Precast shops keep asking our dealers for a robot arm that 3D prints concrete, and I want one we can build 100 times a year. We're a robot maker: we machine and assemble. We have no dies or moulds of our own, and only a small fitting crew. The controller and pumps come in their own cabinets, with 400 V three-phase for the drives. The arm has to carry 125 kg at 3.2 m to the wrist centre, with the load's centre of gravity 250 mm in front of the tool flange, because owners will also hang grippers and spindles on it. The flange is ISO 9409-1-160 with eleven M12 threads. The three big axes need at least 80°/s.

For printing, the nozzle hangs plumb and must reach everywhere from 1.8 to 2.8 m from the swing axis, all the way round, from 150 mm above the floor up to 2.7 m. It should lay beads about 15 mm wide and come back to within 1 mm of the layer below. Mortar arrives at up to 20 bar through a hose of 25 mm bore and 38 mm outside. It has to stay workable in the hose during a short stop, yet carry the next layer soon after it is laid. The flow must cut off cleanly, and the head must rinse out in place.

It stands on an ordinary hall slab. Keep the arm under 2 t, the whole thing under 4.5 t, and the stand with its plugs inside a 1.6 m circle. Expect cement dust and people hosing it down. If the power fails, nothing may sag. If someone is trapped, staff must be able to free one axis at a time with the drives off. It must know where it is at switch-on, without a homing run.

## Design

## What the brief loads

With the arm stretched level, the payload alone puts 125 × 9.81 × (2.88 + 0.45) = 4.1 kN m on the shoulder. With the arm's own weight, I estimate about 15 kN m. At the wrist the same load gives 125 × 9.81 × 0.45 = 550 N m. The mixing head and its lines weigh about 35 kg, so the general-purpose payload sizes the arm and the printing volume sets its height.

## How high the shoulder stands

The links are 1,280 mm to the elbow, then 1,592 mm forward with a 200 mm rise to the wrist. The shoulder sits 320 mm ahead of the swing axis. Reach is 320 + 1,280 + 1,604 = 3,204 mm.

| Choice | Alternative | Why it loses |
|---|---|---|
| Foot 700 mm above the floor | On the floor | At 2.8 m out the plumb nozzle tops out at 2.43 m |
| | Foot at 1,060 mm | At 2.8 m out and 150 mm up, the shoulder needs 88° of its 85° |
| Spring balancer | Drive alone | About 15 kN m against 6.93 kN m rated |
| | Counterweight 0.8 m behind | 10,100 / (9.81 × 0.8) = 1.3 t, which breaks the 2 t limit |
| Lines up through axis 1 | Loop round the base | It must wrap a full turn where people walk and hose down |
| Accelerator dosed in the head | Dosed at the pump | 6 m of hose holds 2.9 litres of setting mortar |

The stand is a printed and filled concrete cone, 640 mm high, tied to the slab by starter bars. Its 1.8 t sits low. Twelve M20 anchors on a 1,000 mm circle hold the steel plate that takes the foot.

## Carrying the shoulder's load

Three nested springs pull on an eye 240 mm from the shoulder axis. The eye lies in line with the balancer's pivot when the arm is upright, so leaning either way draws the rod out. The springs give about 20 kN upright and 43 kN at full lean. There the lever is 235 mm, so they take 43 × 0.235 = 10.1 kN m. The drive's worst remainder comes at a smaller lean. I estimate it below 6.7 kN m.

The springs are wound right, left and right, and steps at both ends keep them centred.

## Six drives from two motor sizes

Axes 1 to 3 share a 32 N m motor and axes 4 to 6 a 14 N m one, so the fitters handle only two sizes. I allow 15% loss in a reducer and 2.5% in each spur stage, cap the result at the reducer's rating and round it down.

| Axis | Ratio | Needs | Rated | Speed |
|---|---|---|---|---|
| 1 swing | 184 | acceleration only | 4,800 N m | 110°/s |
| 2 shoulder | 255 | up to 6,700 N m (estimate) | 6,930 N m | 90°/s |
| 3 elbow | 201 | payload 2,520 + wrist (about 130 kg at 1.6 m) 2,040 N m, plus tube and hoses | 5,400 N m | 90°/s |
| 4 roll | 55 | 550 N m plus the wrist's own | 730 N m | 150°/s |
| 5 bend | 136 | 550 N m plus the wrist's own | 780 N m | 120°/s |
| 6 turn | 81 | 125 kg up to 0.48 m off axis | 600 N m | 235°/s |

The shoulder motor turns at 90 / 6 × 255 = 3,825 rpm of its 4,000, so a higher ratio would cost speed, and the reducer's own rating of 7,000 N m would cap the gain. Five axes use cycloidal reducers with their own main bearings. Roll uses two spur stages, and the cables pass through the middle of the last wheel. The tube runs in angular contact bearings, set by a shim.

Each motor has a spring-applied brake. At the shoulder it holds 40 × 255 = 10.2 kN m, above the remainder.

A fixed end stop on axis 1 would cost about 8° at each end: half the block plus half the pin is 43 mm, at a radius of 302 mm. A pin that swings 27° each way gives the full ±180°.

## Mixing at the last moment

Mortar passes a pinch valve, then a 34.5 mm chamber where a pinned shaft turns at up to 600 rpm. Accelerator enters through a poppet that shuts at the chamber wall. Only about 0.11 litre lies between there and the 12 mm tip. Water enters at the top of the chamber and again in the nozzle.

Two pressure seals hold the mortar. Holes behind them let leakage drip out before it reaches the bearings. Thrust on the 18 mm shaft is 254 mm² × 2 MPa = 510 N, taken by a circlip above the upper bearing.

## Lines that must turn with the arm

The robot's harness climbs through the 80 mm bore of axis 1 and inside the hollow lower arm. The head's lines run in two conduits along a rail over the forearm. Corrugated conduit takes no twist, so it stops at blocks on the base and frame, and 900 mm of loose lines twist between them. One loop of 1,520 mm takes up roll, and another of 1,220 mm takes up bend and turn. Motor 6's cable coils round the bend axis under a cover. The mortar hose stays outside, in three saddles on the rail. Clamped to the lower arm as well, it would have to be led round the stand as the arm swings, and at 20 bar it can't lie where people walk. So the lower arm has no clamp for it: it must hang from an overhead slewing boom and go straight to the rail. The boom's place, height and added hose length have to be worked out.

Two boards sit in a gasketed bay in the frame. One reads six resolvers, and its battery keeps counting turns while the power is off. The other frees one brake while an enable button and that axis's button are both held. Its 24 V would fail with the mains, so a 7 Ah battery in the cabinet backs it up, enough for at least two hours at 2 A. Contactors in the cabinet short the motors' windings while the drives are off, to slow an axis that has been freed.

## Pieces for a hundred arms a year

| Pieces | Material | Process and what it asks |
|---|---|---|
| Base, frame, lower arm, elbow, tube, extender, wrist, tilt housing, motor and balancer housings | ductile iron | sand-cast with cores, then milled or turned; raised pads, windows to hold the cores |
| Gear cover, wrist covers, motor covers, head bracket | aluminium A356 | sand-cast, faced |
| Gears, pinion shafts, layshaft | 16MnCr5 | hobbed, case-hardened; teeth cut thin for the growth in the quench |
| Cable tube, cable sleeve, seal ring | steel C45 | turned; hardened, ground seal tracks |
| Balancer rod, pins, pivot sleeve, tool disc | 42CrMo4 | turned |
| Mixer body; shaft; lantern and nozzle | stainless 316; 420; 304 | cast; turned; turned |
| Connector box and panel | steel DC01 | laser-cut, box folded |
| Mounting, sole and balancer end plates, hose rail, bay cover | steel S235 | cut and drilled |
| Cable blocks | acetal | milled |

Reducers, motor kits, brakes, bearings, springs, valves, connectors and the pedestal are bought.

## Building and servicing it

1. Build the motors and balancer on the bench.
2. Join frame, reducer 1 and base, and set them on the anchored plate.
3. Add motor 1, the shoulder drive and the lower arm.
4. Hang the balancer. A press holds its springs until the eye is pinned.
5. Add the elbow unit, extender and wrist.
6. Fit head, rail, boards and lines, and close the covers.

Each motor is held to its pad by four screws. It takes its brake with it, so the arm must be secured first, against the balancer as well as its own weight. That needs bolted struts to lock shoulder and elbow, and cast pads to take them; the shoulder's must hold 10.1 kN m either way. Until their places and sections are worked out, motors 2 and 3 can't be changed safely. Before motor 4, 5 or 6 comes off, the tool must be off and the wrist hanging plumb. Oil plugs and sync marks stay reachable from outside.

## Does it meet the brief?

The model below lacks the hose boom and the locking struts with their pads. No arm ships before it has both, a freed axis has been shown to creep and the yoke's ribs have passed their test.

| Target | Verdict |
|---|---|
| 125 kg at 3.2 m, 250 mm off the flange | Reach met, 3,204 mm. Shoulder and elbow torque to be tested: the shoulder's margin is about 3% |
| 80°/s on the big axes | Met: 110, 90 and 90°/s |
| ISO flange | Met: eleven M12 threads and a dowel hole on 160 mm, recess 100 mm |
| Printing volume | Missed until the mortar hose has its boom and can follow the arm all the way round. The joint angles suffice: shoulder −24° to 73°, bend down to −98° of −120°. Clearance of the lines, and the mortar hose's swing on its boom, to be tested |
| Return within 1 mm | To be tested. Play in the roll gears alone can move the tip about 0.5 mm |
| 15 mm beads, setting, clean cut-off, rinsing | To be tested with a 12 mm tip |
| 20 bar | Not shown. The valve is rated for 25 bar and the seals for 50, but common cam-lock couplers of this size for only about 17: the inlet needs one rated for at least 20, then a pressure test |
| 400 V supply | Met: the motors are 400 V types |
| Arm under 2 t, all under 4.5 t | Met by estimate: 1.75 t and 3.83 t |
| 1.6 m circle | Met: 1.46 m over the plugs |
| Dust and hosing | To be tested |
| Ordinary hall slab | Not shown: slab, starter bars and anchors have to be worked out for an emergency stop at full reach |
| 100 a year, small crew, no moulds | Castings can come from a foundry; machining and fitting hours have yet to be added up |
| No sag, one axis freed, no homing | No sag: the brakes hold, with 40 × 201 = 8.0 kN m at the elbow and 16 × 55 = 880 N m at roll; the drop while they close is to be tested. No homing: open until the counting battery's life with the mains off is worked out. Freeing an axis: not yet safe. It needs 24 V from the cabinet or its battery, a freed elbow can drop, and a freed shoulder can drop or be driven back up by the balancer, so slings and a hand hoist must first hold the arm, then draw it off whoever is trapped. Against its shorted windings a freed axis should only creep; its speed is to be tested |

These points stay open:

- The head's loop hangs to about 180 mm above the nozzle tip and can brush taller work beside it. A shorter loop would cut the wrist's ranges. The lines need a higher path, or buyers must be asked whether they print beside taller work.
- The head can strike the hose rail when the wrist is rolled and bent past about −108°. The rail can meet the balancer with the arm folded fully back. The controller's limits must exclude both, and have yet to be set.
- The ribs under the frame's yoke carry the balancer's pull at an estimated 155 MPa. They need a fatigue sum and a strain test, and thicker iron if fatigue leaves too little margin: should they break, the arm's 15 kN m would overcome the brake's 10.2 kN m.

design.py (build123d, millimetres) builds the pieces and their assembly, and ends with product, the parts list, where each made piece names the folder of its shop programs. Its other words: bodies: what moves as one, the first standing still; joins: how the copies of a body hold; joints: a tree, each at 0 in the pose drawn; loops: pins that close a linkage; couples: gears, screws, belts and cables; springs: their two ends; order: each copy with the way it comes from, and how far; show: about six seconds of the product at work; stands: false if it is held, hung or bolted down; mounted: what a wall, door or bench holds; yearly: how many are made in a year; spec: the ratings, loads, sizes and flows of such a product; drives: what moves each axis; tools: tool points with their payload; unit: two parts of one bought reducer or screw; harnesses: wires and cables with their ends, holds and runs, cut to length; tolerances: datums, sizes and fits that matter, by piece. Part 1 of 5:

FILE: design.py
"""Six-axis industrial arm, 125 kg at 3.2 m, on a concrete pedestal, with a mixing head that prints mortar."""
import math
from collections import defaultdict, namedtuple
from functools import cache
from types import SimpleNamespace as Sizes

from build123d import *


X, Y, Z = Vector(1, 0, 0), Vector(0, 1, 0), Vector(0, 0, 1)

# ---------------------------------------------------------------- axes
SHOULDER_X, SHOULDER_Z, LOWER_ARM, ELBOW_RISE, FOREARM, FLANGE_X = 320, 780, 1280, 200, 1592, 200
POSE = (-51, -2.5, 39, 31, -40.8, -24.5)
RANGES = ((-180, 180), (-65, 85), (-180, 70), (-300, 300), (-120, 120), (-300, 300))

# ---------------------------------------------------------------- standard sizes
PITCH = {3: 0.5, 4: 0.7, 5: 0.8, 6: 1, 8: 1.25, 10: 1.5, 12: 1.75, 16: 2, 20: 2.5, 24: 3}
CLEAR = {3: 3.4, 4: 4.5, 5: 5.5, 6: 6.6, 8: 9, 10: 11, 12: 13.5, 16: 17.5, 20: 22, 24: 28}
CAP_HEAD = {3: (5.5, 2.5), 4: (7, 3), 5: (8.5, 4), 6: (10, 5), 8: (13, 6), 10: (16, 8), 12: (18, 10), 16: (24, 14), 24: (36, 19)}
TRUNK, CONDUIT, GRIP = 25, 23, 0.5  # the robot's own harness and the head's corrugated conduits, across, and what their clamps squeeze them by
LEAD_IN, EDGE_BREAK, PILOT_PLAY, PILOT_DEPTH, DRILL_POINT = 0.8, 0.5, 0.08, 4, 140
SEAT_PRESS, JOURNAL_PRESS = 0.02, 0.01  # what bearings and bushes are pressed in and on with: seats N7, journals k5
SEAT_SLIDE, GLUE_GAP = 0.03, 0.05  # the play of a floating bearing and of a bonded seat
REGISTER_PLAY, SHRINK = 0.02, 0.1  # the play of a spigot that centres a gear, and what a stator is shrunk in with
G1, G1_4, G1_8, PLUG, SMALL_PLUG = (33.25, 2.309), (13.16, 1.337), (9.73, 0.907), (16, 1.5), (10, 1)  # ISO 228 pipe threads; DIN 908 and 906 oil plugs


def polar(r, angle, about=(0, 0)):
    return about[0] + r * math.cos(math.radians(angle)), about[1] + r * math.sin(math.radians(angle))


def circle(pcd, count, start=0, about=(0, 0)):
    return [polar(pcd / 2, start + 360 * k / count, about) for k in range(count)]


def box(a0, a1, b0, b1, r=0):
    return [(a0, b0, r), (a1, b0, r), (a1, b1, r), (a0, b1, r)]


def square(side, r=0, about=(0, 0)):
    return box(about[0] - side / 2, about[0] + side / 2, about[1] - side / 2, about[1] + side / 2, r)


def turned_by(points, angle):
    return [(*tuple(Vector(*p[:2]).rotate(Axis.Z, angle))[:2], *p[2:]) for p in points]


def spot(axis, level, p=(0, 0)):
    """The point at a level along an axis; across x it is given as (y, z), across y as (x, z), across z as (x, y)."""
    return Vector(*{"x": (level, p[0], p[1]), "y": (p[0], level, p[1]), "z": (p[0], p[1], level)}[axis])


def spots(axis, level, points=((0, 0),)):
    return [spot(axis, level, p) for p in points]


def facing(at, out, toward=None):
    """A place whose z points out."""
    out = Vector(out)
    toward = Vector(toward) if toward is not None else Y if abs(out.X) > 0.9 else X
    return Plane(Vector(at), x_dir=toward - out * toward.dot(out), z_dir=out).location


# ---------------------------------------------------------------- sketches and bodies
def corners(points, closed=True):
    """Each corner (a, b, radius) of an outline as one point, or as the start, middle and end of its arc."""
    out = []
    for k, p in enumerate(points):
        c = Vector(*p[:2])
        if len(p) < 3 or not p[2] or not closed and k in (0, len(points) - 1):
            out.append((c,))
            continue
        u, v = ((Vector(*points[i % len(points)][:2]) - c).normalized() for i in (k - 1, k + 1))
        half = math.radians(u.get_angle(v)) / 2
        out.append((c + u * (p[2] / math.tan(half)), c + (u + v).normalized() * (p[2] / math.sin(half) - p[2]), c + v * (p[2] / math.tan(half))))
    return out


def outline(axis, level, points):
    """A face across an axis, from corners with their radii."""
    arcs, edges = [[spot(axis, level, (q.X, q.Y)) for q in c] for c in corners(points)], []
    for arc, following in zip(arcs, arcs[1:] + arcs[:1]):
        if len(arc) == 3:
            edges.append(Edge.make_three_point_arc(*arc))
        if (arc[-1] - following[0]).length > 1e-5:
            edges.append(Edge.make_line(arc[-1], following[0]))
    return Face(Wire(edges))


def belt(circles, grow=0):
    """The corners of a band drawn round circles (a, b, radius) that are listed anticlockwise."""
    normals = [math.atan2(q[1] - p[1], q[0] - p[0]) - math.acos((p[2] - q[2]) / math.dist(p[:2], q[:2])) for p, q in zip(circles, circles[1:] + circles[:1])]
    points = []
    for k, (a, b, r) in enumerate(circles):
        wrap = (normals[k] - normals[k - 1]) % math.tau
        points += [(*polar((r + grow) / math.cos(wrap / 4), math.degrees(normals[k - 1] + wrap * part), (a, b)), r + grow) for part in (0.25, 0.75)]
    return points


def slab(axis, points, low, high, edge=0):
    """An outline extruded along an axis, with both rims rounded."""
    with BuildPart() as part:
        extrude(outline(axis, low, points), high - low, dir=spot(axis, 1))
        if edge:
            rims = part.edges().group_by(Axis((0, 0, 0), spot(axis, 1)))
            fillet(rims[0] + rims[-1], edge)
    return part.part


def spun(axis, profile, about=(0, 0)):
    """A profile of (radius, level, corner radius) revolved about an axis."""
    with BuildPart() as part:
        revolve(facing(spot(axis, 0, about), spot(axis, 1)) * outline("y", 0, profile), Axis(spot(axis, 0, about), spot(axis, 1)))
    return part.part


def lofted(axis, sections, ruled=True):
    """A body through outlines at their levels."""
    return Solid.make_loft([outline(axis, level, points).outer_wire() for level, points in sections], ruled)


def bar(axis, d, low, high, about=(0, 0)):
    return Solid.make_cylinder(d / 2, high - low, Plane(facing(spot(axis, low, about), spot(axis, 1))))


def row_at(rows, level):
    """The row at a level, on curves that pass through the given rows and never overshoot them."""
    rates = [[(v - u) / (b[0] - a[0]) for u, v in zip(a, b)] for a, b in zip(rows, rows[1:])]
    slopes = [rates[0], *([2 * p * q / (p + q) if p * q > 0 else 0 for p, q in zip(a, b)] for a, b in zip(rates, rates[1:])), rates[-1]]
    k = max(i for i in range(len(rows) - 1) if i == 0 or rows[i][0] <= level)
    h = rows[k + 1][0] - rows[k][0]
    t = (level - rows[k][0]) / h
    return [(1 + 2 * t) * (1 - t) ** 2 * a + t * (1 - t) ** 2 * h * p + t * t * (3 - 2 * t) * b + t * t * (t - 1) * h * q for a, b, p, q in zip(rows[k], rows[k + 1], slopes[k], slopes[k + 1])]


def flowing(axis, rows, section, low, high, count=15):
    """A smooth body through evenly spaced sections, each drawn from its row."""
    levels = [low + (high - low) * k / (count - 1) for k in range(count)]
    return lofted(axis, [(level, section(*row_at(rows, level)[1:])) for level in levels], ruled=False)


def round_end(points, level, way):
    """Half a turn of a symmetric section about y, which closes a body that runs along z, downward or upward."""
    half = [p for p in points if p[0] > 0]
    return Solid.revolve(outline("z", level, [(0, half[0][1]), *half, (0, half[-1][1])]), 180, Axis((0, 0, level), Y * -way))


def stepped(outside, inside=()):
    """A turned profile from lengths (diameter, from, to), outside and inside; the square outer corners are broken."""
    outer = [p for d, a, b in outside for p in ((d / 2, a), (d / 2, b))]
    inner = [p for d, a, b in inside for p in ((d / 2, a), (d / 2, b))] or [(0, outer[0][1]), (0, outer[-1][1])]
    points = [Vector(*p) for p in dict.fromkeys(outer + inner[::-1])]
    profile = []
    for a, b, c in zip(points[-1:] + points, points, points[1:] + points[:1]):
        u, v = b - a, c - b
        if b.X and u.cross(v).Z > 0 and abs(u.dot(v)) < 1e-9 and min(u.length, v.length) > 2 * EDGE_BREAK:
            profile += [b - u.normalized() * EDGE_BREAK, b + v.normalized() * EDGE_BREAK]
        else:
            profile.append(b)
    return [(p.X, p.Y) for p in profile]


Gear = namedtuple("Gear", "module teeth low high")
# The teeth are drawn as hobbed. The quench swells a wheel by 0.05 to 0.1%, and then leaves a mesh 0.06 modules of backlash or more:
# 0.12 at axis 1, 0.15 and 0.09 at axis 4, 0.09 at axis 5. Pilots, registers and bores put the centres up to 0.11 out at axis 1 and 0.085 elsewhere, which takes 0.08 and 0.06 of it.
BACKLASH, SWELLING = 0.03, 0.001


def tip_diameter(gear):
    return gear.module * (gear.teeth + 2)


def centres(a, b):
    return a.module * (a.teeth + b.teeth) / 2


def thinning(gear):
    """What comes off each tooth: its half of the backlash, and what the quench will add."""
    return round(gear.module * (BACKLASH + SWELLING * gear.teeth * math.tan(math.radians(20))), 2)


def toothed(gear, backlash, grow=0):
    """An involute spur gear's outline, 20 degrees, extruded over its width; one tooth points along x."""
    pitch = gear.module * gear.teeth / 2
    base, root, tip = pitch * math.cos(math.radians(20)), pitch - 1.25 * gear.module + grow, pitch + gear.module + grow
    involute = lambda r: math.tan(a := math.acos(min(base / r, 1))) - a
    half = lambda r: math.degrees((math.pi * gear.module / 2 - backlash) / (2 * pitch) + involute(pitch) - involute(r))
    start = max(base, root)
    knots, edges = (start, pitch, tip) if base > root else (start, tip), []
    for k in range(gear.teeth):
        point = lambda r, side, n=0: Vector(*polar(r, 360 * (k + n) / gear.teeth + side * half(r)), gear.low)
        for side in (-1, 1):
            edges += [Edge.make_three_point_arc(*(point(r, side) for r in (a, (a + b) / 2, b))) for a, b in zip(knots, knots[1:])]
            if start > root:
                edges.append(Edge.make_line(point(root, side), point(start, side)))
        edges += [Edge.make_line(point(tip, -1), point(tip, 1)), Edge.make_line(point(root, 1), point(root, -1, 1))]
    return Solid.extrude(Face(Wire.combine(edges)[0]), Z * (gear.high - gear.low))


def tooth_gaps(gear):
    return bar("z", tip_diameter(gear) + 2, gear.low, gear.high).cut(toothed(gear, thinning(gear)))


def folded(axis, line, thickness, low, high):
    """Sheet bent about parallel lines: line is its middle, each bend with its middle radius."""
    sides = []
    for side in (1, -1):
        points = []
        for k, p in enumerate(line):
            ways = [(Vector(*b[:2]) - Vector(*a[:2])).normalized() for a, b in zip(line[max(k - 1, 0):k + 1], line[max(k - 1, 0) + 1:k + 2])]
            shift = Z.cross(ways[0] + ways[-1]) * (side * thickness / 2 / (1 + ways[0].dot(ways[-1])))
            points.append((p[0] + shift.X, p[1] + shift.Y, p[2] - side * math.copysign(thickness / 2, ways[0].cross(ways[-1]).Z) if len(p) > 2 else 0))
        sides.append(points)
    return slab(axis, sides[0] + sides[1][::-1], low, high)


# ---------------------------------------------------------------- machined features, shared with the programs
Cut = namedtuple("Cut", "kind at out d depth note pitch through lead shape jig", defaults=(0, False, 0, None, False))


def faced(at, out, note, reach=2000):
    """The flat of the raw body that lies in this plane, within reach of these points."""
    return Cut("face", at, out, 2 * reach, 0, note)


def seat(at, out, d, depth, note, through=False, lead=LEAD_IN):
    return Cut("seat", at, out, d, depth, note, through=through, lead=lead)


def recess(at, out, d, depth, note, through=False):
    return Cut("recess", at, out, d, depth, note, through=through)


def spigot(at, out, d, depth, note, shoulder):
    """A round pilot, and the face at its foot out to the diameter of the shoulder."""
    return Cut("spigot", at, out, d, depth, note, lead=EDGE_BREAK, shape=shoulder)


def drilled(at, out, d, depth, note, through=True):
    return Cut("drill", at, out, d, depth, note, through=through)


def reamed(at, out, d, depth, note, through=True):
    return Cut("ream", at, out, d, depth, note, through=through)


def tapped(at, out, size, depth, note, through=False):
    d, pitch = size if isinstance(size, tuple) else (size, PITCH[size])
    return Cut("tap", at, out, d, depth, note, pitch, through)


def pocket(axis, level, out, points, depth, cutter, note, through=False):
    return Cut("pocket", spots(axis, level), out, cutter, depth, note, through=through, shape=(axis, level, points))


def in_jig(*cuts):
    return [cut._replace(jig=True) for cut in cuts]


def sync_mark(at, out):
    """One of the two marks that stand in line when an axis is at zero; they pick the motor's turn, and the resolver gives the rest."""
    return drilled([Vector(at)], out, 4, 3, "sync mark", through=False)._replace(jig=True)


def tap_drill(cut):
    """Diameter and full depth of the hole under a thread."""
    return round((cut.d - cut.pitch) * 20 + 0.01) / 20, cut.depth + (0 if cut.through else 3 * cut.pitch)


def cutters(cuts):
    """The room that each machined feature takes."""
    rooms = []
    for cut in cuts:
        r, deep, point = cut.d / 2, -cut.depth, 1 / math.tan(math.radians(DRILL_POINT / 2))
        if cut.kind == "face":
            continue
        if cut.kind == "pocket":
            rooms.append(Solid.extrude(outline(*cut.shape), cut.out * deep))
            continue
        if cut.kind == "spigot":
            profile = [(r - cut.lead, 0), (cut.shape / 2, 0), (cut.shape / 2, deep), (r, deep), (r, -cut.lead)]
        elif cut.kind == "tap" and not cut.through:
            core, full = tap_drill(cut)
            profile = [(0, 0), (r, 0), (r, deep), (core / 2, deep), (core / 2, -full), (0, -full - core / 2 * point)]
        else:
            mouth = [(r + cut.lead, 0), (r, -cut.lead)] if cut.lead else [(r, 0)]
            profile = [(0, 0), *mouth, (r, deep), (0, deep - r * point * (cut.kind in ("drill", "ream") and not cut.through))]
        room = spun("z", profile).solid()
        rooms += [room.moved(facing(at, cut.out)) for at in cut.at]
    return rooms


def machined(raw, cuts=(), gear=None):
    """A casting, a turned blank or a plate with its teeth, seats and holes."""
    with BuildPart() as part:
        add(raw)
        if gear:
            add(tooth_gaps(gear), mode=Mode.SUBTRACT)
        if cuts:
            add(cutters(cuts), mode=Mode.SUBTRACT)
    return part.part


def oil_port(at, out, wall):
    return [recess(at, out, 24, 1, "oil plug spot face"), tapped([p - out for p in at], out, PLUG, wall - 1, "oil plug", through=True)]


# Axes 2, 3 and 5 run onto buffers just past the ends of their ranges
BUFFER, WRIST_BUFFER, BUFFER_HEIGHT, OVERTRAVEL = Sizes(d=40, stud=8, length=12), Sizes(d=20, stud=6, length=9), 16, 2


def stop_angles(axis):
    return RANGES[axis - 1][0] - OVERTRAVEL, RANGES[axis - 1][1] + OVERTRAVEL


def buffer_seat(struck_at, angle, y):
    """The seat of a buffer that is struck at a point and looks along an angle, both across y."""
    return facing(spot("y", y, polar(-BUFFER_HEIGHT, angle, struck_at)), spot("y", 0, polar(1, angle)), Y)


def buffer_threads(seats, buffer):
    return in_jig(*[tapped([at.position], Plane(at).z_dir, buffer.stud, buffer.length + 3, "stop buffer") for at in seats])


def make_buffer(buffer):
    with BuildPart() as block:
        add(spun("z", [(0, 0), (buffer.d / 2, 0), (buffer.d / 2 - 1, BUFFER_HEIGHT, 2), (0, BUFFER_HEIGHT)]))
        add(bar("z", buffer.stud, -buffer.length, 0))
    return block.part


# ---------------------------------------------------------------- servo motors: flange on z = 0, pinion toward -z
LARGE = Sizes(name="Large", side=174, corner=88, pcd=204, bolt=12, flange=16, pilot=130, body=174, shield=14, length=282, tie=6, tie_at=(77, 34), tie_length=120, room=156,
              stator=(156, 112, 40, 152), winding=12, core=50, front=(40, 80, 18), rear=(30, 62, 16), seal=(40, 62, 7), pinion=Gear(2, 17, -60, -30),
              preload=Sizes(size=(61.5, 40.5, 0.7), fitted=1.1), brake=Sizes(d=128, length=55, pcd=112, bolt=6, bolt_length=65, bore=25, key=(8, 7, 4), torque=40, grams=3400, amps=1), resolver=(252, 268), socket=(260, 20), lead_hole=(67, 12), way=60, torque=32, amps=20, rpm=4000, mm2=4)
SMALL = Sizes(name="Small", side=132, corner=68, pcd=154, bolt=8, flange=12, pilot=100, body=136, shield=11, length=217, tie=4, tie_at=(57.5, 26), tie_length=90, room=114,
              stator=(115, 70, 34, 116), winding=10, core=38, front=(30, 55, 13), rear=(20, 42, 12), seal=(30, 47, 7), pinion=Gear(1.5, 17, -42, -18),
              preload=Sizes(size=(41.5, 25.5, 0.5), fitted=0.8), brake=Sizes(d=90, length=42, pcd=78, bolt=5, bolt_length=50, bore=19, key=(6, 6, 3.5), torque=16, grams=1300, amps=0.55), resolver=(192, 208), socket=(199, 16), lead_hole=(50.5, 10), way=50, torque=14, amps=7.5, rpm=3300, mm2=0.75)
MOTOR_PILOT, FRONT_BEARING_Z, SHIELD_WEB, SHIELD_SPIGOT, RESOLVER_D, RESOLVER_BORE, RESOLVER_SEAT, KEY_LENGTH, O_RING, DRAFT = 5, 8, 6, 6, 52, 12, 7, 20, 2, math.tan(math.radians(1.1))
COVER_REGISTER, COVER_PLAY, MOTOR_PIN, STATOR_NOTCH = 3, 0.05, (4, 10), 3.5  # the register that centres the resolver is H7/g6


def octagon(m, z):
    half, corner = (size - DRAFT * (z - m.flange) for size in (m.side / 2 - 0.5, m.corner))
    short = corner * math.sqrt(2) - half
    return [p for turn in range(0, 360, 90) for p in turned_by([(half, -short, 6), (half, short, 6)], turn)]


def motor_bolts(m, about=(0, 0), turn=0):
    return circle(m.pcd, 4, 45 + turn, about)


def tie_screws(m):
    return [turned_by([m.tie_at], turn)[0] for turn in range(0, 360, 90)]


def brake_face(m):
    return m.body + m.shield


def cover_rim(m):
    return brake_face(m) - COVER_REGISTER


def cover_register(m):
    return m.room + 3


def cover_dowel(m):
    return Vector(m.tie_at[0], -m.tie_at[1], cover_rim(m))


def stator_pin(m):
    """Where the pin that keys the stator, against turning and against sliding, enters the housing's side."""
    level = m.stator[3] - 10
    return Vector(0, -octagon(m, level)[0][0], level)


def rear_bearing_z(m):
    return brake_face(m) - SHIELD_WEB - m.rear[2]


def socket_face(m):
    return math.floor(octagon(m, m.length)[0][0])


def motor_pad(m, axis, level, out, about, turn=0):
    """The face, pilot and threads that take a motor; its O-ring lies in the pilot's chamfer."""
    middle = spots(axis, level, [about])
    return [faced(middle, out, "motor pad", m.side / 2 + 1),
            seat(middle, out, m.pilot, MOTOR_PILOT + 0.5, "motor pilot", lead=1.45 * O_RING),
            tapped(spots(axis, level, motor_bolts(m, about, turn)), out, m.bolt, 2.3 * m.bolt, "motor screws")]


def pinion_way(m, axis, level, out, about, wall):
    """The cored hole through a motor's pad."""
    ledge = 14 if m is LARGE else 10
    return spun("z", [(0, 1), (m.way / 2 + 10, 1), (m.way / 2 + 10, -ledge), (m.way / 2, -ledge), (m.way / 2, -wall - 1), (0, -wall - 1)]).moved(facing(spot(axis, level, about), out))


@cache
def raw_motor_housing(name):
    m = MOTORS[name]
    with BuildPart() as housing:
        add(lofted("z", [(-MOTOR_PILOT, square(m.side + 0.4, 12)), (m.flange, square(m.side - 0.6, 12))]))
        add(lofted("z", [(z, octagon(m, z)) for z in (m.flange, m.body)]))
    return housing.part


def motor_housing_cuts(m):
    floor = FRONT_BEARING_Z + m.front[2]
    return [faced(spots("z", m.body), Z, "rear face"),
            seat(spots("z", m.body), Z, m.stator[0], m.body - m.stator[2], "stator bore"),
            recess(spots("z", m.stator[2]), Z, m.stator[0] - 6, m.stator[2] - floor, "winding room"),
            seat(spots("z", floor), Z, m.front[1] - SEAT_PRESS, m.front[2], "front bearing seat"),
            recess(spots("z", FRONT_BEARING_Z), Z, m.seal[1] - 4, FRONT_BEARING_Z + MOTOR_PILOT, "shaft way", through=True),
            tapped(spots("z", m.body, tie_screws(m)), Z, m.tie, 3 * m.tie, "tie screws"),
            faced(spots("z", -MOTOR_PILOT), -Z, "pilot face"),
            spigot(spots("z", -MOTOR_PILOT), -Z, m.pilot - PILOT_PLAY, MOTOR_PILOT, "pilot and flange face", 1.42 * m.side),
            seat(spots("z", -MOTOR_PILOT), -Z, m.seal[1], m.seal[2], "seal seat"),
            drilled(spots("z", 0, motor_bolts(m)), -Z, CLEAR[m.bolt], m.flange, "flange holes"),
            reamed([stator_pin(m)], -Y, MOTOR_PIN[0], 12, "stator pin")]


def make_motor_housing(m):
    return machined(raw_motor_housing(m.name), motor_housing_cuts(m))


def raw_motor_shield(m):
    return slab("z", octagon(m, m.body), m.body - SHIELD_SPIGOT, brake_face(m))


def motor_shield_cuts(m):
    low, floor, top = m.body - SHIELD_SPIGOT, brake_face(m) - SHIELD_WEB + m.preload.fitted, brake_face(m)
    return [spigot(spots("z", low), -Z, m.stator[0] - PILOT_PLAY, SHIELD_SPIGOT, "spigot", 1.15 * m.side),
            seat(spots("z", low), -Z, m.rear[1] + SEAT_SLIDE, floor - low, "rear bearing seat"),
            recess(spots("z", floor), -Z, m.rear[0] + 3, top - floor, "shaft way", through=True),
            drilled(spots("z", m.body, tie_screws(m)), -Z, CLEAR[m.tie], m.shield, "tie screws"),
            drilled(spots("z", low, [(0, m.lead_hole[0])]), -Z, m.lead_hole[1], top - low, "way for the stator leads"),
            faced(spots("z", top), Z, "brake face"),
            spigot(spots("z", top), Z, cover_register(m) - COVER_PLAY, COVER_REGISTER, "register of the cover", 1.15 * m.side),
            reamed([cover_dowel(m)], Z, MOTOR_PIN[0], MOTOR_PIN[1] / 2, "cover dowel", through=False),
            tapped(spots("z", top, circle(m.brake.pcd, 3, 60)), Z, m.brake.bolt, top - low, "brake screws", through=True)]


def make_motor_shield(m):
    return machined(raw_motor_shield(m), motor_shield_cuts(m))


@cache
def raw_motor_cover(name):
    m = MOTORS[name]
    low, roof, boss = cover_rim(m), m.length - 6, m.resolver[1] - RESOLVER_SEAT
    with BuildPart() as cover:
        add(lofted("z", [(low, octagon(m, m.body)), (m.length, octagon(m, m.length - m.shield))]))
        fillet(cover.edges().group_by(Axis.Z)[-1], 1.5)
        add(spun("z", [(0, low), (m.room / 2, low), (m.room / 2 - 2, roof, 3), (RESOLVER_D / 2 + 7, roof, 3), (RESOLVER_D / 2 + 6, boss), (0, boss)]), mode=Mode.SUBTRACT)
    return cover.part


def motor_cover_cuts(m):
    half, level = (m.length - cover_rim(m)) / 2, [(0, m.socket[0])]
    return [faced(spots("z", cover_rim(m)), -Z, "rim"),
            seat(spots("z", cover_rim(m)), -Z, cover_register(m), COVER_REGISTER + 0.5, "register, bored in one chucking with the resolver seat"),
            reamed([cover_dowel(m)], -Z, MOTOR_PIN[0], MOTOR_PIN[1] / 2 + 1, "dowel", through=False),
            seat(spots("z", m.resolver[1] - RESOLVER_SEAT), -Z, RESOLVER_D + GLUE_GAP, RESOLVER_SEAT, "resolver seat"),
            drilled(spots("z", cover_rim(m), tie_screws(m)), -Z, CLEAR[m.tie], half, "tie screws, first half"),
            drilled(spots("z", m.length, tie_screws(m)), Z, CLEAR[m.tie], half, "tie screws, second half"),
            recess(spots("x", socket_face(m) + 2, level), X, m.socket[1] + 10, 2, "socket spot face"),
            tapped(spots("x", socket_face(m), level), X, (m.socket[1], 1.5), 9, "socket thread", through=True)]


def make_motor_cover(m):
    return machined(raw_motor_cover(m.name), motor_cover_cuts(m))


def motor_shaft_profile(m):
    front, rear, g = FRONT_BEARING_Z + m.front[2], rear_bearing_z(m), m.pinion
    run_out = g.high + 8 * g.module + 1.5
    return stepped([(tip_diameter(g), g.low, g.high), (g.module * (g.teeth - 3), g.high, run_out), (m.front[0] + JOURNAL_PRESS, run_out, front), (m.front[0] + 8, front, m.stator[2] - 8), (m.core + 6, m.stator[2] - 8, m.stator[2]),
                    (m.core, m.stator[2], m.stator[3]), (m.rear[0] + 6, m.stator[3], rear), (m.rear[0] + JOURNAL_PRESS, rear, brake_face(m)), (m.brake.bore, brake_face(m), m.resolver[0]), (RESOLVER_BORE - GLUE_GAP, m.resolver[0], m.resolver[1] - 2)])


def key_outline(m):
    return box(-m.brake.key[0] / 2, m.brake.key[0] / 2, brake_face(m) + 3, brake_face(m) + 3 + KEY_LENGTH, m.brake.key[0] / 2)


def motor_shaft_cuts(m):
    return [pocket("x", m.brake.bore / 2, X, key_outline(m), m.brake.key[2], m.brake.key[0] - 2, "DIN 6885 keyway for the brake hub")]


def make_motor_shaft(m):
    return machined(spun("z", motor_shaft_profile(m)), motor_shaft_cuts(m), m.pinion)


def make_key(m):
    floor = m.brake.bore / 2 - m.brake.key[2]
    return slab("x", key_outline(m), floor, floor + m.brake.key[1])


def make_preload_spring(spring):
    """A dished washer whose rim presses on a floating bearing's outer ring; it is drawn 0.1 into the ring and the seat's floor."""
    outside, bore, sheet = spring.size
    low, high = -0.1, spring.fitted + 0.1
    return spun("z", [(outside / 2, low), (outside / 2, low + sheet), (bore / 2, high), (bore / 2, high - sheet)])


def make_stator(m):
    outer, inner, low, high = (m.stator[0] + SHRINK) / 2, m.stator[1] / 2, *m.stator[2:]
    head = [(outer - 5, 0), (outer - 5, m.winding, 4), (inner + 3, m.winding, 4), (inner + 3, 0)]
    with BuildPart() as stator:
        add(spun("z", [(outer, low), (outer, high), *[(r, high + z, *c) for r, z, *c in head], (inner, high), (inner, low), *[(r, low - z, *c) for r, z, *c in head[::-1]]]))
        add(slab("z", box(-MOTOR_PIN[0] / 2, MOTOR_PIN[0] / 2, -outer - 1, STATOR_NOTCH - m.stator[0] / 2), *(stator_pin(m).Z + side * MOTOR_PIN[0] / 2 for side in (-1, 1))), mode=Mode.SUBTRACT)
    return stator.part


def make_rotor(m):
    with BuildPart() as rotor:
        with BuildSketch(Plane.XY.offset(m.stator[2])):
            Circle(m.stator[1] / 2 - 0.8)
            Circle(m.core / 2 + 0.02, mode=Mode.SUBTRACT)
            with PolarLocations(m.stator[1] / 2, 8):
                Rectangle(9, 4, mode=Mode.SUBTRACT)  # gaps between the eight magnets
        extrude(amount=m.stator[3] - m.stator[2])
    return rotor.part


def make_brake_body(m):
    b = m.brake
    with BuildPart() as brake:
        add(spun("z", stepped([(b.d - 2, 8, 15), (b.d - 6, 15, 15.5), (b.d, 15.5, b.length)], [(b.bore + 18, 8, b.length)])))
        add([bar("z", b.bolt + 4, 0, 9, p) for p in circle(b.pcd, 3, 60)])
        add([bar("z", CLEAR[b.bolt], 0, b.length, p) for p in circle(b.pcd, 3, 60)], mode=Mode.SUBTRACT)
    return brake.part


def make_brake_disc(m):
    b = m.brake
    with BuildPart() as disc:
        add(spun("z", stepped([(b.pcd - b.bolt - 7, 0, 8), (b.bore + 16, 8, 25)], [(b.bore, 0, 25)])))
        add(slab("z", box(0, b.bore / 2 + b.key[1] - b.key[2] + 0.3, -b.key[0] / 2, b.key[0] / 2), 0, 25), mode=Mode.SUBTRACT)
    return disc.part


def make_ring(bore, outside, width):
    return spun("z", stepped([(outside, 0, width)], [(bore, 0, width)]))


def make_resolver_stator(m):
    return make_ring(31, RESOLVER_D, m.resolver[1] - m.resolver[0])


def make_resolver_rotor(m):
    return make_ring(RESOLVER_BORE, 30, m.resolver[1] - m.resolver[0] - 2)


STRAIGHT_MOUTH, ANGLED_RISE, ANGLED_MOUTH, SOCKET_THREAD = 18, 19, 22, 7


def make_straight_socket():
    return spun("z", stepped([(20, -SOCKET_THREAD, 0), (27, 0, 4), (23, 4, STRAIGHT_MOUTH)]))


def make_angled_socket():
    with BuildPart() as socket:
        add(spun("z", stepped([(16, -SOCKET_THREAD, 0), (23, 0, 4), (20, 4, ANGLED_RISE + 10)])))
        add(bar("x", 17, 0, ANGLED_MOUTH, (0, ANGLED_RISE)))
    return socket.part


MOTORS = {m.name: m for m in (LARGE, SMALL)}

# ---------------------------------------------------------------- cycloidal reducers: output face on z = 0, input toward +z
REDUCERS = {
    1: Sizes(body=390, flange=(450, 70, 85), length=125, bolts=(416, 18, 12), head=43, out=330, out_bolts=(270, 12, 16), bore=132, reach=133, ring=380, ratio=23, torque=4900, kg=(42, 62, 4)),
    2: Sizes(body=380, flange=(470, 45, 75), length=130, bolts=(430, 24, 12), head=58, out=330, out_bolts=(270, 18, 16), bore=56, reach=216, ring=370, ratio=255, torque=7000, kg=(40, 68, 3)),
    3: Sizes(body=290, flange=(350, 40, 65), length=120, bolts=(322, 16, 12), head=40, out=250, out_bolts=(200, 12, 16), bore=56, reach=139, ring=280, ratio=201, torque=5400, kg=(20, 36, 2.5)),
    5: Sizes(body=160, flange=(192, 22, 36), length=48, bolts=(177, 12, 8), head=22, out=132, out_bolts=(100, 8, 10), bore=56, reach=50, ring=154, ratio=21, torque=780, kg=(3, 3.6, 0.7)),
    6: Sizes(body=146, flange=(178, 26, 40), length=60, bolts=(163, 12, 6), head=26, out=120, out_bolts=(76, 8, 10), bore=42, reach=73, ring=140, ratio=81, torque=600, kg=(3, 4, 0.5))}
R1, R2, R3, R5, R6 = REDUCERS.values()
CENTRE_GEAR_BOLTS, BEND_WHEEL_BOLTS, TUBE_SEAL_1, CARRIER_SEAT = circle(116, 6), circle(40, 6), (90, 110, 12), 37
CENTRE_BORE, BEND_WHEEL_BORE, GEAR_SPIGOT, HOLLOW_INPUT, TILT_PILOT = 100, 20, 8, 94, 50
DOWEL, GEAR_DOWEL_ANGLE = (8, 20), 30  # a pilot centres each output and each gear, and one diamond dowel drives it
CENTRE_GEAR_DOWEL, BEND_WHEEL_DOWEL = (turned_by(bolts[:1], GEAR_DOWEL_ANGLE) for bolts in (CENTRE_GEAR_BOLTS, BEND_WHEEL_BOLTS))
DRAIN_WAY = Vector(polar(1, 100))
DRAIN_1 = DRAIN_WAY * (R1.body / 2) + Z * 26  # at the floor of axis 1's oil, between two lugs


def bolt_circle(bolts, about=(0, 0)):
    return circle(bolts[0], bolts[1], 180 / bolts[1], about)


def dowel_place(r, about=(0, 0)):
    return [polar(r.out_bolts[0] / 2, 0, about)]


def reducer_threads(r):
    return [] if r is R5 else [tapped(spots("z", 0, bolt_circle(r.out_bolts)), -Z, r.out_bolts[2], 2 * r.out_bolts[2], "output screws")]


def reducer_input_threads(r):
    return [tapped(spots("z", r.reach, CENTRE_GEAR_BOLTS if r is R1 else BEND_WHEEL_BOLTS), Z, 6, 16, "gear screws")] if r in (R1, R5) else []


def reducer_drain(r):
    return oil_port([DRAIN_1], DRAIN_WAY, 24) if r is R1 else []


def o_ring_level(r):
    return r.flange[1] - 8 if r is R5 else r.flange[2] + 8


def make_reducer_case(r):
    (flange, low, high), groove = r.flange, o_ring_level(r)
    with BuildPart() as case:
        add(spun("z", stepped([(r.body - PILOT_PLAY, 6, low), (flange, low, high), (r.body - PILOT_PLAY, high, r.length)], [(r.out + 0.1, 6, 16), (r.out + 14.1, 16, r.length - 10), (r.out + 0.1, r.length - 10, r.length)])))
        add(spun("z", box(r.body / 2 - 0.8 * O_RING, r.body / 2, groove - 1.4, groove + 1.4)), mode=Mode.SUBTRACT)
        if r is R1:  # a lug hangs from the flange round each screw
            add(spun("z", box(r.body / 2 - 5, r.bolts[0] / 2 - 2, r.head + 4, low)))
            add([bar("z", 30, r.head, low, p) for p in bolt_circle(r.bolts)])
            add(cutters(reducer_drain(r)), mode=Mode.SUBTRACT)
        add([bar("z", CLEAR[r.bolts[2]], min(r.head, low), high, p) for p in bolt_circle(r.bolts)], mode=Mode.SUBTRACT)
        if r.head > low:
            add([bar("z", 20, low, r.head, p) for p in bolt_circle(r.bolts)], mode=Mode.SUBTRACT)
    return case.part


def make_reducer_output(r):
    bore = [(TUBE_SEAL_1[1], 0, TUBE_SEAL_1[2]), (96, TUBE_SEAL_1[2], 20), (r.bore, 20, 26)] if r is R1 else [(0, 0, 10), (r.bore, 10, 26)]
    bore += [(r.bore + 8, 26, 36), (r.bore, 36, r.length)]  # the input's bearing
    with BuildPart() as carrier:
        add(spun("z", [p for p in stepped([(r.out - PILOT_PLAY, 0, 16.05), (r.out + 14, 16.05, r.length - 10.05), (r.out - PILOT_PLAY, r.length - 10.05, r.length)], bore)]))
        add(bar("z", DOWEL[0], 0, DOWEL[1] / 2, dowel_place(r)[0]), mode=Mode.SUBTRACT)
        if r is R5:  # a spigot centres the tilt housing, and the output screws pass right through
            add(spun("z", stepped([(TILT_PILOT - REGISTER_PLAY, -PILOT_DEPTH, 1)])))
            add([bar("z", d, low, r.length, p) for p in bolt_circle(r.out_bolts) for d, low in ((CLEAR[10], 0), (17.5, CARRIER_SEAT))], mode=Mode.SUBTRACT)
        else:
            add(cutters(reducer_threads(r)), mode=Mode.SUBTRACT)
    return carrier.part


def make_reducer_input(r):
    low, gear_bore, dowel = (20.05, CENTRE_BORE, CENTRE_GEAR_DOWEL) if r is R1 else (10.05, BEND_WHEEL_BORE, BEND_WHEEL_DOWEL)
    nose = [(gear_bore - REGISTER_PLAY, r.reach, r.reach + GEAR_SPIGOT)] if reducer_input_threads(r) else []
    with BuildPart() as shaft:
        add(spun("z", stepped([(r.bore - 0.1, low, 26.05), (r.bore + 7.9, 26.05, 35.95), (r.bore - 0.1, 35.95, r.reach), *nose], [(HOLLOW_INPUT, low, r.reach + GEAR_SPIGOT)] if r is R1 else ())))
        if nose:  # a gear is centred on the spigot and driven by a dowel
            add(cutters([*reducer_input_threads(r), reamed(spots("z", r.reach, dowel), Z, DOWEL[0], DOWEL[1] / 2, "gear dowel", through=False)]), mode=Mode.SUBTRACT)
        else:  # a ground involute spline takes the motor's pinion with 0.03 between the flanks
            pinion = (SMALL if r is R6 else LARGE).pinion
            spline = pinion._replace(low=r.reach - (pinion.high - pinion.low) - 2, high=r.reach)
            add(toothed(spline, thinning(pinion) - 0.03, 0.2), mode=Mode.SUBTRACT)
            add(bar("z", spline.module * (spline.teeth - 0.8), spline.low, spline.high), mode=Mode.SUBTRACT)
    return shaft.part


def output_pad(r, axis, level, out, about, wall):
    """The pilot, dowel and screw holes by which a link sits on a reducer's output face."""
    return [faced([spot(axis, level, about) + out * PILOT_DEPTH], out, "reducer pad", r.body / 2),
            seat([spot(axis, level, about) + out * PILOT_DEPTH], out, r.out, PILOT_DEPTH, "output pilot"),
            drilled(spots(axis, level, bolt_circle(r.out_bolts, about)), out, CLEAR[r.out_bolts[2]], wall, "output screws"),
            reamed(spots(axis, level, dowel_place(r, about)), out, DOWEL[0], 14, "dowel", through=False)]


def case_pad(r, axis, level, out, about):
    """The pilot bore and threads that take a reducer's case; the chamfer leads its O-ring in."""
    return [seat(spots(axis, level, [about]), out, r.body, r.length - r.flange[2] + 2, "reducer pilot", lead=O_RING),
            tapped(spots(axis, level, bolt_circle(r.bolts, about)), out, r.bolts[2], 2 * r.bolts[2] + 2, "reducer screws")]


# ---------------------------------------------------------------- standard parts
def make_bearing_ring(size, outer):
    bore, outside, width = size
    middle, ball = (bore + outside) / 4, min((outside - bore) / 4, 0.6 * width)
    with BuildPart() as ring:
        add(make_ring(2 * middle + 0.6 * ball, outside, width) if outer else make_ring(bore, 2 * middle - 0.8 * ball, width))
        with Locations((0, 0, width / 2)):  # the ring of balls is drawn as one with the inner ring
            Torus(middle, ball / 2 + 0.04 * outer, mode=Mode.SUBTRACT if outer else Mode.ADD)
    return ring.part


def make_roller_ring(size, outer):
    bore, outside, width = size
    middle, roller, rib = (bore + outside) / 2, (outside - bore) / 3.6, width / 5
    if outer:  # drawn as one with its rollers
        return spun("z", stepped([(outside, 0, width)], [(middle + 0.7 * roller, 0, rib), (middle - roller + 0.08, rib, width - rib), (middle + 0.7 * roller, width - rib, width)]))
    return spun("z", stepped([(middle - 0.55 * roller, 0, rib - 0.04), (middle - roller, rib - 0.04, width)], [(bore, 0, width)]))


def make_seal(size):
    r, h, w = size[0] / 2, (size[1] - size[0]) / 2, size[2]
    rim = [(0.93, 0), (1, 0.1), (1, 0.9), (0.93, 1), (0.74, 1), (0.74, 0.28)]
    lip = [(0.3, 0.28), (0.36, 0.88), (0.23, 0.95), (0, 0.76), (0, 0.68), (0.2, 0.28), (0.22, 0)]
    return spun("z", [(r + a * h, b * w) for a, b in rim] + [(r + a * w, b * w) for a, b in lip])


def make_o_ring(bore):
    with BuildPart() as ring:
        Torus((bore + O_RING) / 2, O_RING / 2)
    return ring.part


def hexagon(across, low, high):
    return slab("z", circle(across / math.cos(math.radians(30)), 6), low, high)


def make_screw(size, length):
    head, key = CAP_HEAD[size]
    with BuildPart() as screw:
        add(spun("z", [(0, -length), (size / 2 - 0.6, -length), (size / 2, 0.6 - length), (size / 2, 0), (head / 2, 0), (head / 2, 0.9 * size), (0.44 * head, size), (0, size)]))
        add(hexagon(key, 0.45 * size, size), mode=Mode.SUBTRACT)
    return screw.part


def make_hexagon_bolt(size, length, across, height):
    with BuildPart() as bolt:
        add(spun("z", stepped([(size, -length, 1)])))
        add(hexagon(across, 0, height))
    return bolt.part


def make_set_screw(size, length):
    with BuildPart() as screw:
        add(spun("z", stepped([(size, -length, 0)])))
        add(hexagon(size / 2, -3, 0), mode=Mode.SUBTRACT)
    return screw.part


def make_oil_plug(size, collar):
    with BuildPart() as plug:
        add(spun("z", stepped([(size, -9, 0), (collar, 0, 3)])))
        add(hexagon(size / 2, -4, 3), mode=Mode.SUBTRACT)
    return plug.part


def make_circlip(groove, thickness):
    """A DIN 472 ring as it lies in its groove."""
    with BuildPart() as ring:
        with BuildSketch():
            Circle(groove / 2)
            with Locations((0, -0.8)):
                Circle(groove / 2 - 3.3, mode=Mode.SUBTRACT)
            with PolarLocations(groove / 2 - 3.4, 2, -108, 72):
                Circle(2.6)
                Circle(1.25, mode=Mode.SUBTRACT)
            Rectangle(7, groove, align=(Align.CENTER, Align.MAX), mode=Mode.SUBTRACT)
        extrude(amount=thickness)
    return ring.part


def make_pin(d, length):
    return spun("z", stepped([(d, 0, length)]))


def make_diamond_dowel(d, length):
    """The shank, above z = 0, is pressed in; the head bears on two lands across y and is relieved along x."""
    with BuildPart() as dowel:
        add(spun("z", stepped([(d - 2, -length / 2, -length / 2), (d - 0.01, 1.5 - length / 2, 0)])))
        add(slab("z", [(0.4 * d, 0), (0, 0.75 * d), (-0.4 * d, 0), (0, -0.75 * d)], -length / 2, 0), mode=Mode.INTERSECT)
        add(bar("z", d + 0.01, 0, length / 2))
    return dowel.part


# ---------------------------------------------------------------- pedestal
PEDESTAL_HEIGHT, PEDESTAL_BOTTOM, PEDESTAL_TOP, PEDESTAL_LAYERS, PEDESTAL_BEAD = 640, 1390, 1110, 50, 1.2
PLATE_D, PLATE, SOLE = 1070, 20, 40
FOOT = PEDESTAL_HEIGHT + PLATE + SOLE
ANCHORS = circle(1000, 12, 0)
SOLE_X, SOLE_OUTLINE = 255, [(-115, -380, 10), (25, -380, 10), (125, -280, 10), (125, 280, 10), (25, 380, 10), (-115, 380, 10)]
LUG_TURNS, LUG_BOLTS, LUG = (45, 135, 225, 315), [(402, -46), (402, 46)], 36
FOOT_WASHER = (25, 44, 4)
FOOT_BOLTS = [p for turn in LUG_TURNS for p in turned_by(LUG_BOLTS, turn)]
ANCHOR, ANCHOR_DEPTH, ANCHOR_WASHER = (20, 500), 455, (21, 37, 3)  # bonded in down to where the cone leaves 150 of concrete outside them
ANCHOR_HOLES = [recess(spots("z", PEDESTAL_HEIGHT, ANCHORS), Z, ANCHOR[0] + GLUE_GAP, ANCHOR_DEPTH, "anchor holes, lined with resin")]
SOLE_CUTS = [tapped(spots("z", SOLE, [(x - SOLE_X, y) for x, y in FOOT_BOLTS if x > 0]), Z, 24, SOLE, "foot bolts", through=True)]


def make_pedestal():
    steps = 2 * PEDESTAL_LAYERS  # a seam and a crest to each printed layer
    beads = [((PEDESTAL_BOTTOM + (PEDESTAL_TOP - PEDESTAL_BOTTOM) * k / steps) / 2 + PEDESTAL_BEAD * (k % 2), PEDESTAL_HEIGHT * k / steps) for k in range(steps + 1)]
    return machined(spun("z", [(0, 0), *beads, (0, PEDESTAL_HEIGHT)]), ANCHOR_HOLES)


def make_mounting_plate():
    with BuildPart() as plate:
        with BuildSketch():
            Circle(PLATE_D / 2)
            Circle(110, mode=Mode.SUBTRACT)  # grouting hole
            with Locations(*ANCHORS):
                Circle(CLEAR[20] / 2, mode=Mode.SUBTRACT)
        extrude(amount=PLATE)
    return plate.part


def raw_sole_plate():
    return slab("z", SOLE_OUTLINE, 0, SOLE)


def make_sole_plate():
    return machined(raw_sole_plate(), SOLE_CUTS)


# ---------------------------------------------------------------- base: origin in the middle of the foot
BASE_TOP, BASE_DECK, BASE_CEILING, BASE_PAD, BASE_PORT = 195, 172, 146, 184, box(-70, 70, 40, 112, 30)
BASE_OUTSIDE = [(0, 0), (334, 0), (324, BASE_DECK, 10), (198, BASE_DECK + 2, 6), (195, BASE_TOP + PILOT_DEPTH), (0, BASE_TOP + PILOT_DEPTH)]
BASE_ROOM = [(0, 0), (284, 0), (284, 30, 6), (304, 44, 10), (298, BASE_CEILING + 4, 16), (160, BASE_CEILING + 4), (156, BASE_CEILING), (114, BASE_CEILING), (110, BASE_CEILING + 4), (56, BASE_CEILING + 4, 8), (56, 230), (0, 230)]
LUG_OUTLINE = [(270, -136), (400, -136, 14), (468, -68, 14), (468, 68, 14), (400, 136, 14), (270, 136)]
LID_SCREWS, STOP_BLOCK_TOP = [(-312, -112), (-312, 112)], 240
SHELF_OUTLINE, SHELF_BLOCK, SHELF_EARTH = box(-384, -312, -82, 72, 8), (-365, 0), (-365, -64)  # open from above through the lid's notch
STOP_FLUTES, SYNC_PAD, SYNC_SCREWS = (-281, -258), 192, [(217, -100), (242, -100)]  # two screws keep the threads for the calibration tool clean
LUG_SHEET = 1  # of an earth wire's ring terminal
BASE_CUTS = [faced(spots("z", 0), -Z, "foot"), faced(spots("z", BASE_CEILING), -Z, "seat of the output screws"),
             drilled(spots("z", 0, FOOT_BOLTS), -Z, CLEAR[24], LUG, "foot bolts"),
             *[pocket("z", 0, -Z, box(-5, 5, side * 330 - 16, side * 330 + 16, 4), 8, 8, "locating notch") for side in (1, -1)],
             recess(spots("z", LUG, [SHELF_EARTH]), Z, 18, 1, "earth spot face"),
             *in_jig(tapped(spots("z", LUG, [SHELF_BLOCK]), Z, 8, 16, "cable block"), tapped(spots("z", LUG - 1, [SHELF_EARTH]), Z, 6, 14, "earth screw"), tapped([Vector(-20, -325, 150)], -Y, 8, 12, "accessory hole")),
             sync_mark((-250, 0, STOP_BLOCK_TOP), Z), *in_jig(tapped(spots("z", SYNC_PAD, SYNC_SCREWS), Z, 12, 20, "calibration tool")),
             *output_pad(R1, "z", BASE_TOP, Z, (0, 0), BASE_TOP - BASE_CEILING),
             recess(spots("z", LUG, FOOT_BOLTS), Z, 46, 2, "bolt spot faces"),
             tapped(spots("z", BASE_PAD, LID_SCREWS), Z, 10, 22, "connector box")]


def base_outside():
    with BuildPart() as lug:
        extrude(outline("z", 0, LUG_OUTLINE), LUG, dir=Z, taper=3)
        for side in (1, -1):
            add(lofted("z", [(LUG - 6, box(262, 404, side * 119 - 14, side * 119 + 14, 10)), (BASE_DECK - 14, box(262, 356, side * 116 - 9, side * 116 + 9, 8)), (BASE_DECK + 6, box(262, 337, side * 115 - 7, side * 115 + 7, 6))]))
        add(lofted("z", [(LUG - 6, box(268, 346, -118, 118, 4)), (BASE_DECK + 4, box(271, 330, -115, 115, 4))]))
    with BuildPart() as stop_block:
        add(lofted("z", [(BASE_DECK - 20, box(-322, -232, -24, 24, 10)), (STOP_BLOCK_TOP, box(-318, -238, -19, 19, 8))]))
        add([spun("z", [(0, BASE_DECK + 8), (10, BASE_DECK + 8), (13.5, STOP_BLOCK_TOP), (0, STOP_BLOCK_TOP)], (x, side * 29)) for x in STOP_FLUTES for side in (1, -1)], mode=Mode.SUBTRACT)
    with BuildPart() as base:
        add(spun("z", BASE_OUTSIDE))
        add(Solid.extrude_taper(outline("z", 0, SHELF_OUTLINE), Z * LUG, 3))
        add([lug.part.rotate(Axis.Z, turn) for turn in LUG_TURNS])
        rib = Solid.extrude_taper(outline("z", BASE_DECK - 4, box(183, 313, -15, 15, 7)), Z * 14, 14)
        add([rib.rotate(Axis.Z, turn) for turn in range(0, 360, 15) if turn != 180])
        add([stop_block.part, Solid.extrude_taper(outline("z", BASE_DECK - 4, box(201, 258, -116, -84, 14)), Z * (SYNC_PAD - BASE_DECK + 4), 4)])
        add([spun("z", [(0, 0), (28, 0), (22, BASE_PAD, 3), (0, BASE_PAD)], p) for p in LID_SCREWS])
    return base.part


@cache
def raw_base():
    with BuildPart() as base:
        add(base_outside())
        add(spun("z", BASE_ROOM), mode=Mode.SUBTRACT)
        add(slab("x", BASE_PORT, -345, -260), mode=Mode.SUBTRACT)
    return base.part


def make_base():
    return machined(raw_base(), BASE_CUTS)


BOX_REAR, BOX_FRONT, BOX_HALF, BOX_SHEET, BOX_BEND, BOX_LIP, LID = -580, -438, 290, 2.5, 4.25, 34, 6
BOX_LINE = [(BOX_REAR, BOX_LIP - BOX_HALF), (BOX_REAR, -BOX_HALF, BOX_BEND), (BOX_FRONT, -BOX_HALF, BOX_BEND), (BOX_FRONT, BOX_HALF, BOX_BEND), (BOX_REAR, BOX_HALF, BOX_BEND), (BOX_REAR, BOX_HALF - BOX_LIP)]
BOX_SPAN, PANEL_OUTLINE = (4, BASE_PAD), box(4 - BOX_HALF, BOX_HALF - 4, 4, BASE_PAD - 1, 3)
PANEL_FACE = BOX_REAR - 1.5 * BOX_SHEET
PANEL_SCREWS = [(side * (BOX_HALF - 22), z) for side in (1, -1) for z in (30, 160)]
BOX_CUTS = [drilled(spots("x", BOX_REAR - BOX_SHEET / 2, PANEL_SCREWS), -X, 7, BOX_SHEET, "holes under the weld nuts"),
            drilled(spots("y", -BOX_HALF - BOX_SHEET / 2, [(-563, 64), (-482, 24)]), -Y, 5, BOX_SHEET, "side holes")]
POWER_INLET, DATA_INLET, EARTH_STUD = (-140, 100), (-200, 120), (-80, 135)
INLET_WINDOW, DATA_HOLE = box(POWER_INLET[0] - 18, POWER_INLET[0] + 18, POWER_INLET[1] - 43, POWER_INLET[1] + 43, 3), 20.4

# The inlets and the earth stud lie in a room of their own: partition, floor, front wall and lid are seam-welded, the panel shuts it on a gasket,
# and the harness leaves through a potted grommet. The head's hoses and cables pass beside it, through a bay that is open below.
GASKET, GASKET_SQUEEZE = 2, 0.3
ROOM_SPAN, ROOM_REAR, ROOM_FRONT = (-250, -1), BOX_REAR + GASKET - GASKET_SQUEEZE, BOX_FRONT - BOX_SHEET / 2
ROOM_LINE = [(ROOM_FRONT, ROOM_SPAN[0]), (ROOM_REAR, ROOM_SPAN[0], BOX_BEND), (ROOM_REAR, ROOM_SPAN[1], BOX_BEND), (ROOM_FRONT, ROOM_SPAN[1])]
ROOM_OPENING, ROOM_RIM = box(ROOM_SPAN[0] + 25, ROOM_SPAN[1] - 25, 27, 161, 10), box(ROOM_SPAN[0] + 4, ROOM_SPAN[1] - 4, 5, BASE_PAD - 2, 4)
ROOM_SCREWS = [(y, z) for y in (ROOM_SPAN[0] + 15, ROOM_SPAN[1] - 15) for z in (16, 94, 172)] + [(sum(ROOM_SPAN) / 2, z) for z in (16, 172)]
PARTITION_CUTS = [drilled(spots("x", ROOM_REAR - BOX_SHEET / 2, ROOM_SCREWS), -X, 7, BOX_SHEET, "holes under the weld nuts")]
BOX_GROMMET, BOX_GROMMET_HOLE, BOX_BUNDLE, HOSE_WAY, EDGE_STRIP = (-23, 60), 32, 26, (6, 68), (1.5, 4)  # the strip's thickness, and its lap over the sheet
INLET_SCREWS = [(POWER_INLET[0] + a, POWER_INLET[1] + b) for a in (-16, 16) for b in (-51.5, 51.5)]  # bulkhead housing of size 16B
PANEL_CUTS = [drilled(spots("x", PANEL_FACE, INLET_SCREWS), -X, CLEAR[4], BOX_SHEET, "power inlet screws"),
              drilled(spots("x", PANEL_FACE, [EARTH_STUD]), -X, CLEAR[5], BOX_SHEET, "earth screw"), drilled(spots("x", PANEL_FACE, PANEL_SCREWS + ROOM_SCREWS), -X, 6, BOX_SHEET, "panel screws")]
LID_OUTLINE = [(-608, -298, 8), (-425, -298, 8), (-294, -140, 8), (-294, -84, 8), (-386, -78, 10), (-386, 78, 10), (-294, 84, 8), (-294, 140, 8), (-425, 298, 8), (-608, 298, 8)]


def hose_window(grow=0):
    return box(HOSE_WAY[0] - grow, HOSE_WAY[1] + grow, 26 - grow, 84 + grow, 12 + grow)


def raw_connector_box():
    with BuildPart() as wall:
        add(folded("z", BOX_LINE, BOX_SHEET, *BOX_SPAN))
        add([slab("x", hose_window(), BOX_FRONT - 5, BOX_FRONT + 5), bar("x", BOX_GROMMET_HOLE, BOX_FRONT - 5, BOX_FRONT + 5, BOX_GROMMET)], mode=Mode.SUBTRACT)
    return wall.part


def make_connector_box():
    return machined(raw_connector_box(), BOX_CUTS)


def make_box_partition():
    with BuildPart() as wall:
        add(folded("z", ROOM_LINE, BOX_SHEET, *BOX_SPAN))
        add(slab("x", ROOM_OPENING, ROOM_REAR - 5, ROOM_REAR + 5), mode=Mode.SUBTRACT)
    return machined(wall.part, PARTITION_CUTS)


def make_box_floor():
    rear, left, right, r = ROOM_REAR + BOX_SHEET / 2, ROOM_SPAN[0] + BOX_SHEET / 2, ROOM_SPAN[1] - BOX_SHEET / 2, BOX_BEND - BOX_SHEET / 2
    return slab("z", [(rear, left, r), (ROOM_FRONT, left), (ROOM_FRONT, right), (rear, right, r)], 0, BOX_SHEET)


def make_panel_gasket():
    with BuildPart() as gasket:
        add(slab("z", ROOM_RIM, 0, GASKET))
        add([slab("z", ROOM_OPENING, 0, GASKET), *[bar("z", 6, 0, GASKET, p) for p in ROOM_SCREWS]], mode=Mode.SUBTRACT)
    return gasket.part


def make_box_grommet():
    return spun("z", stepped([(BOX_GROMMET_HOLE + 1.5, -10, 0), (BOX_GROMMET_HOLE + 10, 0, 4)], [(BOX_BUNDLE, -10, 4)]))


def make_window_strip():
    (wall, lap), half = EDGE_STRIP, BOX_SHEET / 2
    with BuildPart() as strip:
        add([slab("x", hose_window(), -half - wall, half), slab("x", hose_window(lap), half, half + wall)])
        add(slab("x", hose_window(-wall), -half - wall, half + wall), mode=Mode.SUBTRACT)
    return strip.part


def make_edge_strip():
    (wall, lap), half = EDGE_STRIP, BOX_SHEET / 2
    with BuildPart() as strip:
        add(slab("y", box(-half - wall, half + wall, -wall, 2 * lap, wall), HOSE_WAY[0] - lap, HOSE_WAY[1] + lap))
        add(slab("y", box(-half, half, 0, 2 * lap), HOSE_WAY[0] - lap, HOSE_WAY[1] + lap), mode=Mode.SUBTRACT)
    return strip.part


def raw_connector_panel():
    with BuildPart() as panel:
        add(slab("x", PANEL_OUTLINE, PANEL_FACE, PANEL_FACE + BOX_SHEET))
        add([slab("x", INLET_WINDOW, PANEL_FACE - 1, BOX_REAR), bar("x", DATA_HOLE, PANEL_FACE - 1, BOX_REAR, DATA_INLET)], mode=Mode.SUBTRACT)
    return panel.part


def make_connector_panel():
    return machined(raw_connector_panel(), PANEL_CUTS)


def make_box_lid():
    with BuildPart() as lid:
        add(slab("z", LID_OUTLINE, 0, LID))
        add([bar("z", CLEAR[10], 0, LID, p) for p in LID_SCREWS], mode=Mode.SUBTRACT)
    return lid.part


# ---------------------------------------------------------------- turning frame: origin on axis 1 at the foot, x forward, y to the left
SHOULDER = (SHOULDER_X, SHOULDER_Z)
FRAME_SEAT, FRAME_CEILING, FRAME_ROOF, FRAME_PAD = BASE_TOP + R1.flange[2], 364, 384, 388
CENTRE_GEAR = Gear(2, 136, 0, 30)
MOTOR_1_ANGLE = 105
MOTOR_1 = polar(centres(CENTRE_GEAR, LARGE.pinion), MOTOR_1_ANGLE)
ARM_SEAT, RING_FACE, RING_R, MOTOR_2_Y = -100, -57, 254, 146
RING_SEAT, NOSE_FLOOR = ARM_SEAT + R2.flange[2], 348
PIVOT, BALANCER_Y, HORN_INSIDE, HORN_OUTSIDE = (-470, 622), -160, 196, 240
# One hull runs from the horns round the drum into the nose. Its rows: level, front, the two ends of the nose's left bevel, left side, half width of the yoke, right flank.
HULL_ROWS = [(290, 394, 60, 326, 112, 58, -240), (348, 428, 84, 370, 135, 100, -256), (400, 458, 98, 408, 150, 146, -268), (480, 504, 85, 430, 150, 208, -300), (580, 560, 50, 435, 146, 234, -320),
             (640, 580, 35, 440, 100, 236, -324), (700, 590, 20, 440, 58, 236, -324), (760, 594, 8, 440, 40, 236, -324)]
NOSE_RIGHT, NOSE_REAR, NOSE_WALL, NOSE_LEDGE, YOKE_FACET = -172, 110, 18, 624, ((-152, 414), (-104, FRAME_ROOF))
HULL_SIDE = [(600, 280), (600, NOSE_LEDGE), (420, NOSE_LEDGE, 100), (72, 750), (NOSE_REAR, 560, 300), (NOSE_REAR, FRAME_ROOF, 14), (*YOKE_FACET[1], 40), (*YOKE_FACET[0], 30), (-280, 428, 130), (-385, 560, 200),
             (-415, 694, 60), (-540, 694, 68), (-540, 566, 110), (-390, 376, 160), (-170, 280)]
HULL_BELLY = [(0, 298), (222, 298), (470, 358), (700, 430), (700, 800), (0, 800)]
DRUM = [(0, FRAME_SEAT), (228, FRAME_SEAT), (229, 304, 30), (240, 356, 60), (238, FRAME_ROOF - 8, 12), (218, FRAME_ROOF), (0, FRAME_ROOF)]
GEAR_ROOM = [(0, FRAME_SEAT), (180, FRAME_SEAT), (180, 326, 4), (204, 338, 10), (204, FRAME_CEILING, 8), (0, FRAME_CEILING)]
GEAR_ROOM_LOBES = [(-130, -168), (164, -146)]  # they core out the roots of yoke and nose
RING = [(0, RING_FACE), (RING_R, RING_FACE, 5), (RING_R + 3, 0, 30), (RING_R - 2, 58, 30), (192, 98, 90), (144, MOTOR_2_Y - 4, 20), (0, MOTOR_2_Y - 4)]
YOKE_POCKET = box(-330, -196, BALANCER_Y - 56, BALANCER_Y + 56, 30)  # under the yoke, between two like ribs that carry the balancer's pull
TROUGH = [(HORN_INSIDE + 4, 720), (HORN_INSIDE + 4, 520, 160), (90, 398, 130)]
BAY, BAY_FACE, BAY_OPENING, BAY_RIM = (285, 476), 160, (250, 126), (300, 176)
BAY_SCREWS = [(a, b) for a in (-136, 0, 136) for b in (-75, 75)]
SIDE_PORT, NOSE_SIDE, NOSE_SWEEP = box(136, 276, 400, 504, 50), -100, ((280, -100), (600, -235))  # the cables leave the nose by a port in its hollow side
BAY_BACK, BAY_WALL, GROMMET, GROMMET_HOLE, BAY_BUNDLE = -10, 14, (197, 460), 48, 22
STOP_PIN_X, STOP_PIN_Z, AXLE_SCREWS = 302, 360, (-35, 35)
STOP_SWING, STOP_TAIL, STOP_WALL = 27, 58, 34  # at full swing a flat on the pin's tail lies on the wall of its pocket
STOP_ROOM = [(23.5, 17), (32, 17, 8), (32, STOP_WALL, 8), (-32, STOP_WALL, 8), (-32, 17, 8), (-23.5, 17)]
